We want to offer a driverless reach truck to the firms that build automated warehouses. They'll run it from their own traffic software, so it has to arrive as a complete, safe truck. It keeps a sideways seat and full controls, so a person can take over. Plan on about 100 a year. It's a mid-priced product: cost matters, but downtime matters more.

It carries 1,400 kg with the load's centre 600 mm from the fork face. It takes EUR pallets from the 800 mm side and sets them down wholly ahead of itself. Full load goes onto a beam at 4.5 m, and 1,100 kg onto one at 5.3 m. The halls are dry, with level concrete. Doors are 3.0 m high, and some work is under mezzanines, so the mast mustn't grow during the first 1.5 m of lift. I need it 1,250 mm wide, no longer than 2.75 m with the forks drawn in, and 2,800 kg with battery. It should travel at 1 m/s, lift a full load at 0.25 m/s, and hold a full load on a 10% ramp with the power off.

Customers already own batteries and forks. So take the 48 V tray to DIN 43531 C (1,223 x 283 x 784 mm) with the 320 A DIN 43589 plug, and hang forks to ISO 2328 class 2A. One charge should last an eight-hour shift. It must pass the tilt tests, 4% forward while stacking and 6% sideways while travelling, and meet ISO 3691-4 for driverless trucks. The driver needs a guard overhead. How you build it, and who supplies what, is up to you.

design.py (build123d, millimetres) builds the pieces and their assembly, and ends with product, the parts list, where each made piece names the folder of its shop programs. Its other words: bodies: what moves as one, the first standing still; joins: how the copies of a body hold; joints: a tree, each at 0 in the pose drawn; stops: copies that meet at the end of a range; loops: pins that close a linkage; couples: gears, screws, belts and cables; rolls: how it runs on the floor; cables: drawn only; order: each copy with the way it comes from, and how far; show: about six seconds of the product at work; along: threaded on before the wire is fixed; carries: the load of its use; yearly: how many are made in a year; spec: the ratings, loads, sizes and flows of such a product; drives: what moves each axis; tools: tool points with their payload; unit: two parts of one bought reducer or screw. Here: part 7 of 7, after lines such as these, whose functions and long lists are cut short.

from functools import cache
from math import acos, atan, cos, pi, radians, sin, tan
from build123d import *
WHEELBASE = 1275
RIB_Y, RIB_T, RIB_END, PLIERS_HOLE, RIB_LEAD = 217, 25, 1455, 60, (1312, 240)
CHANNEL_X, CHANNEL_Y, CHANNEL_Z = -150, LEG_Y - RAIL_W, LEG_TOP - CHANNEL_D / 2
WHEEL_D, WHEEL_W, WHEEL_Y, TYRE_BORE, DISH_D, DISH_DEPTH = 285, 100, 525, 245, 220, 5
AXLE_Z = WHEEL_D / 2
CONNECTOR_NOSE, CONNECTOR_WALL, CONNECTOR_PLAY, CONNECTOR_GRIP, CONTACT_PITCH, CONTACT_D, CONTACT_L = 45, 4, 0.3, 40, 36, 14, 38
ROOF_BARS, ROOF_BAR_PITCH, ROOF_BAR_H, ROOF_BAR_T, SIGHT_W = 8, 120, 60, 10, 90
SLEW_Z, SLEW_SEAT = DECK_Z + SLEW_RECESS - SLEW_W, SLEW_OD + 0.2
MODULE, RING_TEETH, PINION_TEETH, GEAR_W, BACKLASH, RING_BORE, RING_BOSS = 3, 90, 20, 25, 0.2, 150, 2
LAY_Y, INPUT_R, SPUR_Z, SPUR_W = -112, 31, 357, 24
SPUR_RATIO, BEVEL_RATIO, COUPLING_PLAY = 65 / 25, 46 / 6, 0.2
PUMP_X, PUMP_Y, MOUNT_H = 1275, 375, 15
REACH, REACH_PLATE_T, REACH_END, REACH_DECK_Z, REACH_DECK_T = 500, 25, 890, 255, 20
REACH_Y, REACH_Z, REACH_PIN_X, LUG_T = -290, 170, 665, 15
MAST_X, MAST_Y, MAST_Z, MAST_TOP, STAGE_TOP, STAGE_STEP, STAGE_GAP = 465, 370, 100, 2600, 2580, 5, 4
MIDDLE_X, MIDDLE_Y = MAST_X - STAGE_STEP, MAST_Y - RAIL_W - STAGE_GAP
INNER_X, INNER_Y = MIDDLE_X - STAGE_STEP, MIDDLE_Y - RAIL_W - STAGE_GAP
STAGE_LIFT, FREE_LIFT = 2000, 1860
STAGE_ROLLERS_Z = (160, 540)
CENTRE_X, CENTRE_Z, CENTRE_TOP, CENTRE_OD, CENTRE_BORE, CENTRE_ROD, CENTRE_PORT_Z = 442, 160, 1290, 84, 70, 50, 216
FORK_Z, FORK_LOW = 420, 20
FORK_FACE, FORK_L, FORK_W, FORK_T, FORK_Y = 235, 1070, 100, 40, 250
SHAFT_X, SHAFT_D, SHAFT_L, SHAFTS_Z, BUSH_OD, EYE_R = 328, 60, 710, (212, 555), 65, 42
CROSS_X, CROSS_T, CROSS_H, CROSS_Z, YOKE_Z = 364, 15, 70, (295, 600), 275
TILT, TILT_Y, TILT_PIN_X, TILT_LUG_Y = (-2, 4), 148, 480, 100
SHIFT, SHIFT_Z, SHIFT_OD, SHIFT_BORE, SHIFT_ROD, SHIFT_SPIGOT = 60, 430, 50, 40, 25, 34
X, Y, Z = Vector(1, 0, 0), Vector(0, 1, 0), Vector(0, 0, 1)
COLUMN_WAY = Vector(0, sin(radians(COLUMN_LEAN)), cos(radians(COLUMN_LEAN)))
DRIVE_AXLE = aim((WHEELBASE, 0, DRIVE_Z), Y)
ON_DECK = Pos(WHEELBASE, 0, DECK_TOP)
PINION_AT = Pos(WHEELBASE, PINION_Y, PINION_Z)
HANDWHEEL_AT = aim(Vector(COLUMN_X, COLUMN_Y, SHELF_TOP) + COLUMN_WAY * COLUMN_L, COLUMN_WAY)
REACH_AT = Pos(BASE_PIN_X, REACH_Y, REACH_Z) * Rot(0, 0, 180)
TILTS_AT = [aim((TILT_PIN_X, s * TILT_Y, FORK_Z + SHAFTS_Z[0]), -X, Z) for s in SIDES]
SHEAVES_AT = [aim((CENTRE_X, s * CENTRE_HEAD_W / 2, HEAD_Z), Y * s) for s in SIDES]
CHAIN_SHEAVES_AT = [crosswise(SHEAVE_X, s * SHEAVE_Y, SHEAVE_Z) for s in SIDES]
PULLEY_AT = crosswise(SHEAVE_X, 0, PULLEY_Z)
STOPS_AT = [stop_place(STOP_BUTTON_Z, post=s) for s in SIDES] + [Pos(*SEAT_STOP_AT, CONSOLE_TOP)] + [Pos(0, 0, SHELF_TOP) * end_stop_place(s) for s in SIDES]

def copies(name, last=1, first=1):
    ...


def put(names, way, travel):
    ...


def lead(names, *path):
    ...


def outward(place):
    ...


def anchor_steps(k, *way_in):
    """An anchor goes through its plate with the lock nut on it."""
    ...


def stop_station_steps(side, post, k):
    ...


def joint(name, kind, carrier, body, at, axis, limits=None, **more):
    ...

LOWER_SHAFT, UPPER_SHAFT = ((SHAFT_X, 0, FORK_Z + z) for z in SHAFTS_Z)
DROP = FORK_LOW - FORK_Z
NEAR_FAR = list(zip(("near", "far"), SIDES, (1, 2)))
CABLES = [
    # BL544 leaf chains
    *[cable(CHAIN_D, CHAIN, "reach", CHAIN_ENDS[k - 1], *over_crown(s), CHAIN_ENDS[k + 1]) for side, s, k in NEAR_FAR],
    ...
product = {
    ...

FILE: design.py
    "joints": [
        joint("steering", "hinge", "chassis", "steering head", (WHEELBASE, 0, SLEW_Z), Z, (-90, 90)),
        joint("steering pinion", "hinge", "chassis", "pinion", PINION_AT.position, Z),
        joint("drive wheel", "hinge", "steering head", "drive wheel", DRIVE_AXLE.position, Y),
        joint("layshaft", "hinge", "steering head", "layshaft", (WHEELBASE, LAY_Y, SPUR_Z), Z),
        joint("traction rotor", "hinge", "chassis", "traction rotor", ON_DECK.position, Z),
        *[joint(f"{side} load wheel", "hinge", "chassis", f"{side} wheel", (0, s * (WHEEL_Y + WHEEL_W / 2), AXLE_Z), Y) for side, s, k in NEAR_FAR],
        joint("handwheel", "hinge", "chassis", "handwheel", HANDWHEEL_AT.position, COLUMN_WAY),
        joint("reach", "slide", "chassis", "reach", (REACH_PIN_X, 0, CHANNEL_Z), -X, (0, REACH)),
        joint("reach pin", "hinge", "chassis", "reach barrel", REACH_AT.position, Y),
        joint("reach ram", "slide", "reach barrel", "reach rod", REACH_AT.position, -X, (0, REACH)),
        joint("main lift", "slide", "reach", "middle", (MAST_X, 0, STAGE_ROLLERS_Z[1]), Z, (0, STAGE_LIFT)),
        joint("inner stage", "slide", "middle", "inner", (MIDDLE_X, 0, STAGE_ROLLERS_Z[1]), Z, (0, STAGE_LIFT)),
        joint("free lift", "slide", "inner", "carriage", (INNER_X, 0, FORK_Z + YOKE_Z), Z, (DROP, DROP + FREE_LIFT)),
        joint("centre ram", "slide", "inner", "ram head", (CENTRE_X, 0, CENTRE_TOP), Z, (DROP / 2, (DROP + FREE_LIFT) / 2)),
        *[joint(f"{side} crown sheave", "hinge", "middle", f"{side} crown sheave", CHAIN_SHEAVES_AT[k - 1].position, X) for side, s, k in NEAR_FAR],
        joint("hose pulley", "hinge", "middle", "hose pulley", PULLEY_AT.position, X),
        *[joint(f"{side} head sheave", "hinge", "ram head", f"{side} head sheave", SHEAVES_AT[k - 1].position, Y) for side, s, k in NEAR_FAR],
        joint("tilt", "hinge", "carriage", "tilt frame", UPPER_SHAFT, Y, TILT),
        *[joint(f"{side} tilt pin", "hinge", "carriage", f"{side} tilt barrel", TILTS_AT[k - 1].position, Y) for side, s, k in NEAR_FAR],
        *[joint(f"{side} tilt ram", "slide", f"{side} tilt barrel", f"{side} tilt rod", TILTS_AT[k - 1].position, -X, (-13, 25)) for side, s, k in NEAR_FAR],
        joint("sideshift", "slide", "tilt frame", "forks", UPPER_SHAFT, Y, (-SHIFT, SHIFT)),
    ],
    "loops": [
        {"between": ["reach rod", "reach"], "at": [REACH_PIN_X, REACH_Y, REACH_Z], "axis": list(Y)},
        *[{"between": [f"{side} tilt rod", "tilt frame"], "at": [SHAFT_X, s * TILT_Y, LOWER_SHAFT[2]], "axis": list(Y)} for side, s, k in NEAR_FAR],
    ],
    "couples": [
        {"follows": "steering pinion", "drive": "steering", "ratio": -RING_TEETH / PINION_TEETH, "between": ["Steering pinion-1", "Ring gear-1"]},
        {"follows": "layshaft", "drive": "drive wheel", "ratio": BEVEL_RATIO, "between": ["Gearbox layshaft-1", "Gearbox output-1"], "unit": True},
        {"follows": "traction rotor", "drive": "layshaft", "ratio": -SPUR_RATIO, "between": ["Gearbox input-1", "Gearbox layshaft-1"], "unit": True},
        # The lift chains couple the stages; the sheaves turn under them, and the handwheel steers by wire
        {"follows": "inner stage", "drive": "main lift", "ratio": 1, "cable": True},
        {"follows": "centre ram", "drive": "free lift", "ratio": 0.5, "cable": True},
    ],
    "stops": [
        *[{"joint": "reach", "at": at, "between": ["Reach rod-1", "Reach barrel-1"]} for at in (0, REACH)],
        *[{"joint": "main lift", "at": at, "between": ["Side ram rod-1", "Side ram-1"]} for at in (0, STAGE_LIFT)],
        *[{"joint": "free lift", "at": at, "between": ["Centre ram rod-1", "Centre ram-1"]} for at in (DROP, DROP + FREE_LIFT)],
        *[{"joint": "sideshift", "at": at, "between": ["Shift rod-1", "Shift barrel-1"]} for at in (-SHIFT, SHIFT)],
    ],
    "drives": [  # the lift rams are rated at 105 bar and peak at their relief, 125 bar, the other cylinders at 150 and 180 bar; their brake is a lock valve
        {"joint": "drive wheel", "by": ["Traction motor-1", "Traction rotor-1"], "rated": 450, "peak": 1040, "speed": 390, "brake": True, "with": "steering"},
        {"joint": "steering", "by": ["Steering motor-1", "Steering shaft-1"], "rated": 400, "peak": 700, "speed": 60},
        {"joint": "reach", "by": ["Reach barrel-1", "Reach rod-1"], "rated": 18800, "peak": 22600, "speed": 150, "brake": True},
        {"joint": "main lift", "by": ["Side ram-1", "Side ram rod-1"], "rated": 41200, "peak": 49000, "speed": 150, "brake": True},  # two rams
        {"joint": "free lift", "by": ["Centre ram-1", "Centre ram rod-1"], "rated": 20200, "peak": 24000, "speed": 300, "brake": True},  # through the chains, 2:1
        {"joint": "tilt", "by": ["Tilt barrel-1", "Tilt rod-1"], "rated": 12900, "peak": 15500, "speed": 2, "brake": True},  # two cylinders
        {"joint": "sideshift", "by": ["Shift barrel-1", "Shift rod-1"], "rated": 11400, "peak": 13700, "speed": 50, "brake": True},
    ],
    # The controller stops the lift at a pressure that means over 1,400 kg, and above a fork height of 5 m at one that means over 1,250 kg
    "tools": [{"on": "Fork-1", "at": [FORK_FACE - 600, 0, FORK_Z + FORK_T], "payload_kg": 1400}],
    "rolls": {"along": list(-X), "wheels": [["drive wheel", "Drive tyre-1"], ["near load wheel", "Load tyre-1"], ["far load wheel", "Load tyre-2"]], "driven_by": "drive wheel"},
    "carries": [{"on": ["Fork-1", "Fork-2"], "newtons": 13730}],
    "spec": {"grams": 2800000, "size": [None, 1250, None], "volts": 48, "run_hours": 8},
    "cables": CABLES,
    "order": [
        # Chassis weldment
        {"put": ["Belly plate-1"]},
        put(["Bulkhead-1"], -X, 30),
        put(copies("Rib", 2), Z, 380),
        put(copies("Cylinder lug", 2), Z, 110),
        put(["Leg tube-1"], -Y, 110),
        put(["Leg tube-2"], Y, 110),
        put(["Skirt-1"], X, 255),
        put(["Counterweight-1", "Far counterweight-1"], Z, 200),
        put(["Counterweight-2", "Far counterweight-2"], Z, 200),
        put(copies("Flank weight", 3), Z, 230),
        put(["Hose tray-1", "Clamp lug-1"], -X, 30),
        put(copies("Reach channel", 2), -X, 1070),
        put(["Wheel plate-1"], -Y, 20),
        put(["Wheel plate-2"], Y, 20),
        put(copies("Leg cap", 2), -X, 15),
        put(["Rub strip-1"], -Y, 25),
        put(["Rub strip-2"], Y, 25),
        put(copies("Arch cheek", 2), Z, 55),
        put(copies("Wheel arch", 2), Z, 65),
        put(copies("Battery bearer", 2), Z, 70),
        put(copies("Bearer cap", 2), -X, 20),
        put(["Battery cheek-1"], -Y, 15),
        put(["Far battery cheek-1"], Y, 15),
        put(copies("Battery pad", 2) + copies("Battery keeper", 2), -X, 100),
        put(["Deck-1"], Z, 30),
        put(["Near side panel-1"], -Y, 295),
        put(["Far side panel-1"], Y, 295),
        put(["End panel-1"], X, 55),
        put(copies("Post tube", 2), Z, 1520),
        put(copies("Grab tube", 2), Z, 1620),
        put(["Dash shelf-1"], Z, 15),
        put(["Near post-1"], Z, 1625),
        put(["Far post-1"], Z, 1405),
        put(["Seat trim-1"], Z, 605),
        put(["Battery roof-1"], Z, 50),
        put(["Side beam-1", "Far side beam-1"], Z, 110),
        put(copies("Beam cap", 2), -X, 65),
        put(["Beam pad-1"], Y, 20),
        put(["Rear beam-1", "Front beam-1"], Z, 110),
        put(copies("Roof bar", ROOF_BARS), Z, 70),
        put(["Roof plate-1"], Z, 15),
        # Power electrics and hydraulics
        lead(["Cable grommet-1"], (0, 0, -30), (0, 150, 0), (0, 0, 300), (600, 0, 0)),
        lead(["Cable grommet-2"], (0, 0, -30), (0, -200, 0), (0, 0, 700), (600, 0, 0)),
        lead(["Cable grommet-3"], (0, 130, 0), (PUMP_X - RIB_LEAD[0], 0, 0), (0, 0, 950), (600, 0, 0)),
        put(copies("Cable grommet", 6, 4), Z, 25),
        put(["Cable grommet-7"], -Z, 25),
        put(["Cable grommet-8"], Y, 25),
        put(["Cable grommet-9"], -Y, 25),
        put(["Cable grommet-12"], -X, 25),
        put(["Loop grommet-1", "Wall grommet-1"], -X, 30),
        *[lead([f"Leg grommet-{k}"], (-20, 0, 0), (0, s * 150, 0)) for side, s, k in NEAR_FAR],
        lead(["Deck grommet-1"], (0, 0, 30), (0, 150, 0), (0, 0, 300), (600, 0, 0)),
        lead(["Cable grommet-10"], (0, 0, 20), (35, 0, 0), (0, 120, 0), (0, 0, -200), (600, 0, 0)),
        lead(["Beam plug-1"], (12, 0, 0), (0, 120, 0), (0, 0, -200), (600, 0, 0)),
        lead(["Cable grommet-11"], (0, 0, 20), (35, 0, 0), (0, -120, 0), (0, 0, -200), (600, 0, 0)),
        lead(["Beam plug-2"], (12, 0, 0), (0, -120, 0), (0, 0, -200), (600, 0, 0)),
        lead(copies("Inverter", 2), (19, 0, 0), (0, 0, 620), (600, 0, 0)),
        lead(copies("Inverter screw", 8)[1::2], (50, 0, 0), (0, 0, 520), (600, 0, 0)),
        lead(copies("Inverter screw", 8)[::2], (102, 0, 0), (0, 0, 230), (-50, 0, 0), (0, 0, 490), (600, 0, 0)),
        put(["Loop clamp-1"], -Y, 40),
        put(copies("Loop screw", 2), -Y, 55),
        put(["Safety switch-1"], -X, 80),
        put(["Switch nut-1"], -X, 35),
        lead(["Switch nut-2"], (100, 0, 0), (0, 0, 450), (600, 0, 0)),
        lead(["Contactor-1", "Fuse box-1"], (100, 0, 0), (0, 0, 300), (600, 0, 0)),
        lead(copies("Unit screw", 6, 3), (100, 0, 0), (0, 0, 300), (600, 0, 0)),
        lead(["Truck controller-1"], (95, 0, 0), (0, 100, 0), (0, 0, 300), (600, 0, 0)),
        lead(copies("Unit screw", 2), (105, 0, 0), (0, 100, 0), (0, 0, 300), (600, 0, 0)),
        lead(["Safety module-1"], (92, 0, 0), (0, 0, 450), (600, 0, 0)),
        lead(copies("Unit screw", 8, 7), (105, 0, 0), (0, 0, 450), (600, 0, 0)),
        lead(["Main fuse-1", "Horn-1"], (40, 0, 0), (0, 150, 0), (600, 0, 0)),
        lead(copies("Unit screw", 12, 9), (100, 0, 0), (0, 150, 0), (600, 0, 0)),
        lead(["Steering amplifier-1", "Converter-1"], (0, -80, 0), (-100, 0, 0), (0, 0, 300), (600, 0, 0)),
        lead(copies("Unit screw", 16, 13), (0, -100, 0), (-100, 0, 0), (0, 0, 300), (600, 0, 0)),
        lead(["Valve block-1"], (0, 0, 450), (600, 0, 0)),
        lead(copies("Valve screw", 4), (0, 0, 450), (600, 0, 0)),
        put(copies("Buffer", 2), -X, 40),
        {"group": "tank", "steps": [
            {"put": ["Oil tank-1"]},
            put(["Filter grommet-1", "Spigot grommet-1"], Z, 20),
            put(["Filter grommet-2"], X, 20),
            put(["Return filter-1", "Filler cap-1"], Z, 460),
        ]},
        lead(["@tank"], (0, 0, 1050), (600, 0, 0)),
        lead(["Suction spigot-1"], (162, 0, 0), (0, 0, 1000), (600, 0, 0)),
        {"group": "pump unit", "steps": [
            {"put": ["Pump motor-1", "Pump shield-1"]},
            put(["Gear pump-1"], -Z, 150),
            put(copies("Pump bolt", 2), -Z, 40),
        ]},
        lead(copies("Rubber mount", 4), (0, 0, 700), (600, 0, 0)),
        lead(["@pump unit"], (0, 0, 800), (600, 0, 0)),
        lead(copies("Mount bolt", 4), (0, 0, 700), (600, 0, 0)),
        # Reach cylinder, while the wheel well is empty for the pliers
        put(["Reach barrel-1", "Reach rod-1"], -X, 760),
        lead(["Reach pin-1"], (0, -80, 0), (-60, 0, 0), (0, 0, 380), (600, 0, 0)),
        lead(["Circlip-1"], (0, 250, 0), (0, 0, -300)),
        # Drive and steering
        put(["Slewing outer ring-1", "Slewing inner ring-1"], -Z, 480),
        put(copies("Slewing screw", 12), -Z, 60),
        {"group": "wheel drive", "steps": [
            {"put": ["Gearbox-1", *copies("Taper cup", 2), "Gearbox seal-1", "Gearbox input-1", "Input coupling-1", "Gearbox layshaft-1", "Gearbox output-1"]},
            put(["Drive rim-1", "Drive tyre-1"], Y, 145),
            put(copies("Wheel bolt", 5), Y, 45),
            put(["Ring gear-1"], Z, 40),
        ]},
        put(["@wheel drive"], -Z, 480),
        lead(copies("Ring gear screw", 12), (0, 0, 450), (600, 0, 0)),
        lead(["Traction motor-1", "Traction shield-1", "Traction rotor-1"], (0, 0, 500), (600, 0, 0)),
        lead(copies("Motor bolt", 4), (0, 0, 400), (600, 0, 0)),
        lead(["Brake-1", "Brake disc-1"], (0, 0, 150), (600, 0, 0)),
        lead(copies("Brake screw", 3), (0, 0, 150), (600, 0, 0)),
        lead(["Steering motor-1", "Steering shaft-1"], (0, 0, 550), (600, 0, 0)),
        lead(copies("Steering screw", 4), (0, 0, 450), (600, 0, 0)),
        put(["Pinion key-1"], X, 10),
        put(["Pinion key-2"], -X, 10),
        put(["Steering pinion-1"], -Z, 35),
        put(["Circlip-5"], -Z, 10),
        lead(["Steering encoder-1"], (0, 0, 250), (600, 0, 0)),
        lead(copies("Encoder screw", 2), (0, 0, 250), (600, 0, 0)),
        # Load wheels
        put(["Stub axle-1"], -Y, 115),
        put(["Stub axle-2"], Y, 115),
        put(copies("Axle screw", 6), -Y, 40),
        put(copies("Axle screw", 12, 7), Y, 40),
        put(["Wheel brake-1", "Wheel brake disc-1"], -Y, 110),
        put(["Wheel brake-2", "Wheel brake disc-2"], Y, 110),
        put(copies("Wheel brake screw", 3), -Y, 60),
        put(copies("Wheel brake screw", 6, 4), Y, 60),
        {"group": "near load wheel", "steps": [
            {"put": ["Wheel centre-1"]},
            put(["Load tyre-1"], -Y, 110),
            put(copies("Drive pin", 3), Y, 60),
            put(["Wheel bearing inner-1", "Wheel bearing outer-1"], Y, 60),
            put(["Bearing spacer-1"], -Y, 60),
            put(["Wheel bearing inner-3", "Wheel bearing outer-3"], -Y, 30),
        ]},
        put(["@near load wheel"], -Y, 110),
        {"group": "far load wheel", "steps": [
            {"put": ["Wheel centre-2"]},
            put(["Load tyre-2"], Y, 110),
            put(copies("Drive pin", 6, 4), -Y, 60),
            put(["Wheel bearing inner-2", "Wheel bearing outer-2"], -Y, 60),
            put(["Bearing spacer-2"], Y, 60),
            put(["Wheel bearing inner-4", "Wheel bearing outer-4"], Y, 30),
        ]},
        put(["@far load wheel"], Y, 110),
        put(["Axle nut-1"], -Y, 15),
        put(["Axle nut-2"], Y, 15),
        put(["Hub cap-1"], -Y, 20),
        put(["Hub cap-2"], Y, 20),
        # Reach carriage and battery
        {"group": "battery", "steps": [
            {"put": ["Tray floor-1"]},
            put(copies("Tray wall", 2), Z, 720),
            put(["Tray end-1"], -Y, 20),
            put(["Tray end-2"], Y, 20),
            put(copies("Draw lug", 2), -X, 60),
            put(copies("Cell", 24), Z, 800),
            put([*copies("Cell link", 20), *copies("Row link", 3)], Z, 25),
        ]},
        put(["Battery socket-1"], -Z, 60),
        put(copies("Socket screw", 2), -Z, 75),
        put(["@battery"], -X, 1100),
        lead(["Battery plug-1"], (0, CONNECTOR_NOSE + 5, 0), (-200, 0, 0)),
        put(copies("Battery stop", 2), -X, 20),
        put(copies("Stop bolt", 4), -X, 35),
        {"group": "reach carriage", "steps": [
            {"put": ["Reach deck-1"]},
            put([*copies("Rod lug", 2), "Clamp lug-2"], -Z, 165),
            put(["Reach plate-1"], -Y, 35),
            put(["Reach plate-2"], Y, 35),
            put(["Mast ledge-1"], -Z, 30),
            put(["Battery carrier-1"], -Y, 50),
            put(["Battery carrier-2"], Y, 50),
            put(copies("Reach stub", 2), -Y, 110),
            put(copies("Reach stub", 4, 3), Y, 110),
            put(copies("Reach roller", 2), -Y, 45),
            put(copies("Reach roller", 4, 3), Y, 45),
            lead(["Mast manifold-1"], (0, 0, -20), (270, 0, 0)),
            put(copies("Manifold screw", 4), -Z, 160),
            put(["Loop clamp-2"], X, 40),
            put(copies("Loop screw", 4, 3), X, 55),
        ]},
        put(["@reach carriage"], -X, 1100),
        put(["Reach pin-2"], Y, 72),
        put(["Circlip-2"], -Y, 8),
        *[step for side, s, k in NEAR_FAR for step in (
            {"group": f"{side} reach stop", "steps": [
                {"put": [f"Reach stop-{k}"]},
                put(copies("Tip guard", 2 * k, 2 * k - 1), -X, 20),
                put([f"Buffer-{k + 2}"], X, 20),
                put([f"Tip scanner-{k}"], -X, 100),
                put(copies("Tip screw", 2 * k, 2 * k - 1), Z, 25),
            ]},
            put([f"@{side} reach stop"], -X, 40),
            put([f"Contact edge-{k}"], Y * s, 20),
            put([f"Corner edge-{k}"], (X + Y * s).normalized(), 40),
        )],
        put(copies("Reach stop screw", 8), -X, 130),
        # Cab
        {"group": "floor", "steps": [
            {"put": ["Floor plate-1"]},
            put(copies("Pedal", 3), Z, 80),
            put(copies("Pedal screw", 6), -Z, 30),
        ]},
        lead(["@floor"], (0, 0, 300), (600, 0, 0)),
        lead(copies("Floor screw", 4), (0, 0, 300), (600, 0, 0)),
        {"group": "stand", "steps": [
            {"put": ["Seat stand-1"]},
            put(["Cable grommet-13"], -Z, 15),
            put(["Fan frame-1", "Fan rotor-1", "Fan leads-1"], Y, 60),
            lead(copies("Fan screw", 2), (0, 11, 0), (60, 0, 0), (0, 100, 0), (200, 0, 0)),
            lead(copies("Fan screw", 4, 3), (0, 11, 0), (-100, 0, 0)),
        ]},
        lead(["@stand"], (0, 0, 950), (600, 0, 0)),
        lead(copies("Stand bolt", 4), (0, 0, 950), (600, 0, 0)),
        lead(["Motor hood-1"], (0, 0, 950), (0, -10, 0), (600, 0, 0)),
        lead(["Oil lid-1"], (0, 0, 450), (600, 0, 0)),
        put(copies("Thumb screw", 2), Z, 20),
        lead(["Seat base-1"], (0, 0, 450), (600, 0, 0)),
        lead(copies("Seat bolt", 4), (0, 0, 450), (600, 0, 0)),
        lead(["Seat cushion-1", "Seat back-1"], (0, 0, 350), (600, 0, 0)),
        put(copies("Cover pillar", 7), Z, 135),
        {"group": "dash", "steps": [
            {"put": ["Dash cover-1"]},
            put(["Stop button-4", "Stop head-4"], outward(STOPS_AT[3]), 65),
            put(["Panel nut-14"], -outward(STOPS_AT[3]), 50),
        ]},
        put(["@dash"], Z, 135),
        {"group": "console", "steps": [
            {"put": ["Console cover-1"]},
            put([*copies("Joystick", 2), "Key switch-1", "Direction switch-1", "Horn button-1"], Z, 120),
            put(["Stop button-3", "Stop head-3"], Z, 65),
            put([*copies("Panel nut", 5), "Panel nut-13"], -Z, 50),
            put(["Stop button-5", "Stop head-5"], outward(STOPS_AT[4]), 65),
            put(["Panel nut-15"], -outward(STOPS_AT[4]), 50),
        ]},
        put(["@console"], Z, 135),
        {"group": "shield", "steps": [
            {"put": ["Shield foot-1"]},
            put(["Shield rim-1"], -X, 25),
            put(["Shield pane-1"], X, 10),
            put(copies("Pane washer", 3), X, 10),
            put(copies("Pane screw", 3), X, 20),
        ]},
        put(["@shield"], Z, 245),
        lead(copies("Shield screw", 3), (0, 0, 250), (-500, 0, 0)),
        lead(copies("Cover washer", 4), (0, 0, 250), (-500, 0, 0)),
        lead(copies("Cover screw", 4), (0, 0, 250), (-500, 0, 0)),
        lead(["Steering column-1", "Handwheel-1"], (0, 0, 50), (600, 0, 0)),
        lead(copies("Column screw", 4), (0, 0, 300), (600, 0, 0)),
        # Mast and fork carriage
        {"group": "mast", "steps": [
            {"put": copies("Outer rail", 2)},
            put(["Hatch plug-1"], -Y, 30),
            put(["Hatch plug-2"], Y, 30),
            put(["Mast foot-1", *copies("Mast tie", 2), *copies("Head plate", 2)], X, 190),
            put(["Head tie-1"], X, 30),
            put(["Switch lug-1"], Z, 50),
            put(copies("Wear plug", 4), Y, 15),
            put(copies("Wear plug", 8, 5), -Y, 15),
            put(["Safety switch-2"], X, 80),
            put(["Switch nut-3"], -X, 35),
            put(["Switch nut-4"], X, 45),
            put(["Side ram-1", "Side ram rod-1"], Z, 2500),
            put(["Side ram-2", "Side ram rod-2"], Z, 2500),
            put(copies("Large washer", 2), -Z, 10),
            put(copies("Ram bolt", 2), -Z, 35),
            put(copies("Tie screw", 2), -Y, 55),
            put(copies("Tie screw", 4, 3), Y, 55),
            {"group": "moving stages", "steps": [
                {"put": ["Near stage rail-1", "Far stage rail-1"]},
                put(copies("Roller stub", 2), -Y, 50),
                put(copies("Roller stub", 4, 3), Y, 50),
                put(["Middle tie-1", "Crown-1"], X, 120),
                put([*copies("Sheave lug", 4), *copies("Pulley lug", 2), *copies("Stage stop", 2)], -Z, 110),
                put(copies("Wear plug", 12, 9), Y, 15),
                put(copies("Wear plug", 16, 13), -Y, 15),
                put(copies("Combined roller", 2), -Y, 45),
                put(copies("Combined roller", 4, 3), Y, 45),
                put(["Hose pulley hub-1", "Hose pulley-1"], -Z, 150),
                put(["Chain sheave hub-1", "Chain sheave-1"], -Z, 100),
                put(["Chain sheave hub-2", "Chain sheave-2"], -Z, 100),
                put([*copies("Chain pin", 2), "Sheave pin-1"], X, 105),
                put([*copies("Sheave circlip", 2), "Sheave circlip-4"], -X, 8),
                {"group": "inner stage", "steps": [
                    {"put": ["Near stage rail-2", "Far stage rail-2"]},
                    put(copies("Roller stub", 6, 5), -Y, 50),
                    put(copies("Roller stub", 8, 7), Y, 50),
                    put(["Inner foot tie-1", "Inner waist tie-1", "Inner top tie-1"], X, 25),
                    put(["Ram shelf-1", *copies("Anchor lug", 2)], -X, 120),
                    put(copies("Combined roller", 6, 5), -Y, 45),
                    put(copies("Combined roller", 8, 7), Y, 45),
                    {"group": "fork carriage", "steps": [
                        {"put": ["Chain yoke-1"]},
                        put(copies("Tilt lug", 2), -Z, 95),
                        put(["Lower cross bar-1"], Z, 80),
                        put(["Carriage cheek-1"], -Y, 30),
                        put(["Carriage cheek-2"], Y, 30),
                        put(["Upper cross bar-1"], Z, 80),
                        put(copies("Roller stub", 10, 9), -Y, 50),
                        put(copies("Roller stub", 12, 11), Y, 50),
                        put(["Pivot bush-1"], -Y, 30),
                        put(["Pivot bush-2"], Y, 30),
                        put(["Tilt barrel-1", "Tilt rod-1"], -Z, 80),
                        put(["Tilt barrel-2", "Tilt rod-2"], -Z, 80),
                        put(["Tilt pin-1"], Y, 120),
                        put(["Tilt pin-2"], -Y, 120),
                        put(["Circlip-3"], -Y, 8),
                        put(["Circlip-4"], Y, 8),
                        put(copies("Combined roller", 10, 9), -Y, 45),
                        put(copies("Combined roller", 12, 11), Y, 45),
                        put(["Selector valve-1"], -X, 55),
                        put(copies("Selector screw", 4), -X, 30),
                        *anchor_steps(7),
                        *anchor_steps(8),
                        {"group": "shift cylinder", "steps": [
                            {"put": ["Shift barrel-1", "Shift rod-1"]},
                            put(["Tilt arm-1"], -Y, 140),
                            put(["Tilt arm-2"], Y, 140),
                        ]},
                        put(["@shift cylinder"], -X, 110),
                        {"group": "fork frame", "steps": [
                            {"put": copies("Hanger", 2)},
                            put(["Upper fork bar-1", "Lower fork bar-1"], -X, 35),
                            put(["Slide bush-1", "Slide bush-3"], -Y, 35),
                            put(["Slide bush-2", "Slide bush-4"], Y, 35),
                        ]},
                        put(["@fork frame"], -X, 105),
                        put(copies("Tilt shaft", 2), -Y, 740),
                        put(copies("Arm screw", 2), -Z, 35),
                        put(copies("Arm screw", 4, 3), Z, 35),
                        put(["Shift bolt-1"], -Y, 60),
                        put(["Shift bolt-2"], Y, 60),
                    ]},
                    put(["@fork carriage"], Z, 2200),
                    {"group": "free-lift ram", "steps": [
                        {"put": ["Centre ram-1", "Centre ram rod-1"]},
                        put(["Sheave hub-1", "Sheave-1"], -Y, 75),
                        put(["Sheave hub-2", "Sheave-2"], Y, 75),
                        put(["Head pin-1"], -Y, 200),
                        put(["Sheave circlip-3"], Y, 8),
                    ]},
                    lead(["@free-lift ram"], (0, 0, 880), (-15, 0, 0), (0, 0, 1620)),
                    put(["Rail stop screw-1"], Y, 45),
                    put(["Rail stop screw-2"], -Y, 45),
                ]},
                put(["@inner stage"], Z, 2500),
                put(copies("Centre ram bolt", 2), X, 45),
                *anchor_steps(5, (0, 0, 160), (200, 0, 0)),
                *anchor_steps(6, (0, 0, 160), (200, 0, 0)),
            ]},
            put(["@moving stages"], Z, 2550),
            put(copies("Large washer", 4, 3), Z, 10),
            put(copies("Ram bolt", 4, 3), Z, 35),
            *anchor_steps(1),
            *anchor_steps(2),
            *[{"group": f"{side} chain bracket", "steps": [{"put": [f"Chain bracket-{k}"]}, *anchor_steps(k + 2)]} for side, s, k in NEAR_FAR],
            put(["@near chain bracket"], X, 150),
            put(["@far chain bracket"], X, 150),
            put(copies("Bracket bolt", 8), X, 100),
            put(["Hose clamp-1"], X, 100),
            put(copies("Clamp screw", 2), X, 100),
        ]},
        put(["@mast"], -X, 450),
        put(copies("Mast shim", 2), Z, 335),
        put(copies("Mast bolt", 8), -Y, 55),
        put(copies("Mast bolt", 16, 9), Y, 55),
        put(copies("Mast dowel", 4), -Y, 45),
        put(copies("Mast dowel", 8, 5), Y, 45),
        put(["Fork-1"], -Y, 200),
        put(["Fork-2"], Y, 200),
        put(copies("Fork latch", 2), Z, 55),
        {"group": "load backrest", "steps": [
            {"put": ["Rest rail-1"]},
            put(["Rest plate-1"], -Y, 15),
            put(["Rest plate-2"], Y, 15),
            put(copies("Rest slat", 6), Z, 425),
            put(["Rest hoop-1"], Z, 835),
            put(copies("Hoop plug", 2), -Z, 25),
            put(["Pallet camera-1"], Z, 55),
            put(copies("Camera screw", 2), -Z, 35),
        ]},
        put(["@load backrest"], -X, 75),
        put(copies("Rest bolt", 4), -Y, 40),
        put(copies("Rest bolt", 8, 5), Y, 40),
        # Self-driving kit
        {"group": "roof cabinet", "steps": [
            {"put": ["Cabinet-1"]},
            put(["Cabinet floor-1"], -Z, 10),
            {"group": "near cabinet end", "steps": [
                {"put": ["Cabinet near end-1"]},
                put(copies("Clinch nut", 2), X, 10),
            ]},
            put(["@near cabinet end"], -Y, 95),
            {"group": "far cabinet end", "steps": [
                {"put": ["Cabinet far end-1"]},
                put(copies("Clinch nut", 4, 3), X, 10),
            ]},
            put(["@far cabinet end"], Y, 95),
            put(copies("Port grommet", 2), Z, 15),
            put(copies("Board standoff", 4), Z, 25),
            put(["Interface board-1"], Z, 10),
            put(copies("Board screw", 4), Z, 15),
            put(["Computer-1", "Safety controller-1", "Radio-1"], -X, 240),
            put(copies("Cabinet screw", 6), -Z, 20),
            {"group": "scanner post", "steps": [
                {"put": ["Pole-1"]},
                put(["Pole flange-1"], -Z, 15),
                put(["Pole flange-2"], Z, 15),
                put(["Cable grommet-14"], -Z, 15),
                put(["Cable grommet-15"], Z, 15),
            ]},
            put(["@scanner post"], Z, 175),
            put(copies("Pole bolt", 4), Z, 35),
            put(copies("Pole nut", 4), -Z, 15),
            put(copies("Level spacer", 4), Z, 35),
            {"group": "scanner", "steps": [
                {"put": ["Level plate-1"]},
                put(["Cable grommet-16"], -Z, 15),
                put(["Lidar-1", "Lidar window-1"], Z, 80),
                put(copies("Lidar screw", 4), -Z, 30),
            ]},
            put(["@scanner"], Z, 150),
            put(copies("Level bolt", 4), Z, 60),
            put(copies("Pole nut", 8, 5), -Z, 15),
            put(["Beacon-1", "Beacon lens-1"], Z, 105),
            put(copies("Antenna", 2), Z, 25),
            put(["Panel nut-6", *copies("Panel nut", 17, 16)], -Z, 25),
            put(["Cabinet door-1"], -X, 10),
            put(copies("Door screw", 4), -X, 20),
        ]},
        put(["@roof cabinet"], Z, 585),
        *[lead(copies("Cabinet bolt", 6)[k - 1::2], (0, 0, -20), (0, -s * 60, 0), (0, 0, -150), (500, 0, 0)) for side, s, k in NEAR_FAR],
        put(copies("Cabinet nut", 6), Z, 20),
        {"group": "touch panel", "steps": [
            {"put": ["Panel box-1"]},
            put(["Halt button-1", "Start button-1", "Reset button-1", "Mode button-1"], -Y, 55),
            put(copies("Panel nut", 10, 7), Y, 60),
            put(copies("Box spacer", 4), Y, 60),
            put(["Panel hanger-1"], Y, 15),
            put(["Cable grommet-17"], Y, 15),
            put(copies("Box screw", 4), -Y, 75),
            put(["Touch panel-1", "Touch glass-1"], -Y, 70),
            put(copies("Panel screw", 4), Y, 20),
        ]},
        lead(["@touch panel"], (0, 60, 0), (0, 0, -120), (0, 150, 0), (700, 0, 0)),
        lead(copies("Hanger bolt", 2), (0, 30, 0), (0, 0, -120), (0, 150, 0), (700, 0, 0)),
        *stop_station_steps(*NEAR_FAR[0]),
        *stop_station_steps(*NEAR_FAR[1]),
        put(["Spotlight-1", "Spot lens-1"], X, 95),
        put(copies("Spot screw", 2), X, 20),
        {"group": "nose", "steps": [
            {"put": ["Nose wall-1"]},
            put(["Nose top-1"], Z, 15),
            put(["Nose floor-1"], -Z, 15),
            put(["Floor scanner-1"], -X, 110),
            put(copies("Scanner screw", 2), Z, 20),
        ]},
        put(["@nose"], X, 185),
        put(copies("Nose screw", 2), (0.9744, -0.225, 0), 30),
        put(copies("Nose screw", 4, 3), (0.9744, 0.225, 0), 30),
    ],
    "show": [
        {"move": {"drive wheel": -200, "free lift": DROP + 40}, "seconds": 1.2},
        {"move": {"reach": REACH, "sideshift": SHIFT}, "seconds": 1},
        {"move": {"free lift": 0, "tilt": TILT[1]}, "seconds": 0.8},
        {"move": {"reach": 0, "sideshift": 0}, "seconds": 1},
        {"move": {"free lift": DROP + FREE_LIFT, "tilt": 0}, "seconds": 1.2},
        {"move": {"main lift": STAGE_LIFT * 0.55}, "seconds": 1.2},
        {"move": {"main lift": 0}, "seconds": 1},
        {"move": {"free lift": 0, "drive wheel": 0}, "seconds": 1.2},
        {"move": {"steering": 90}, "seconds": 0.8},
    ],
}
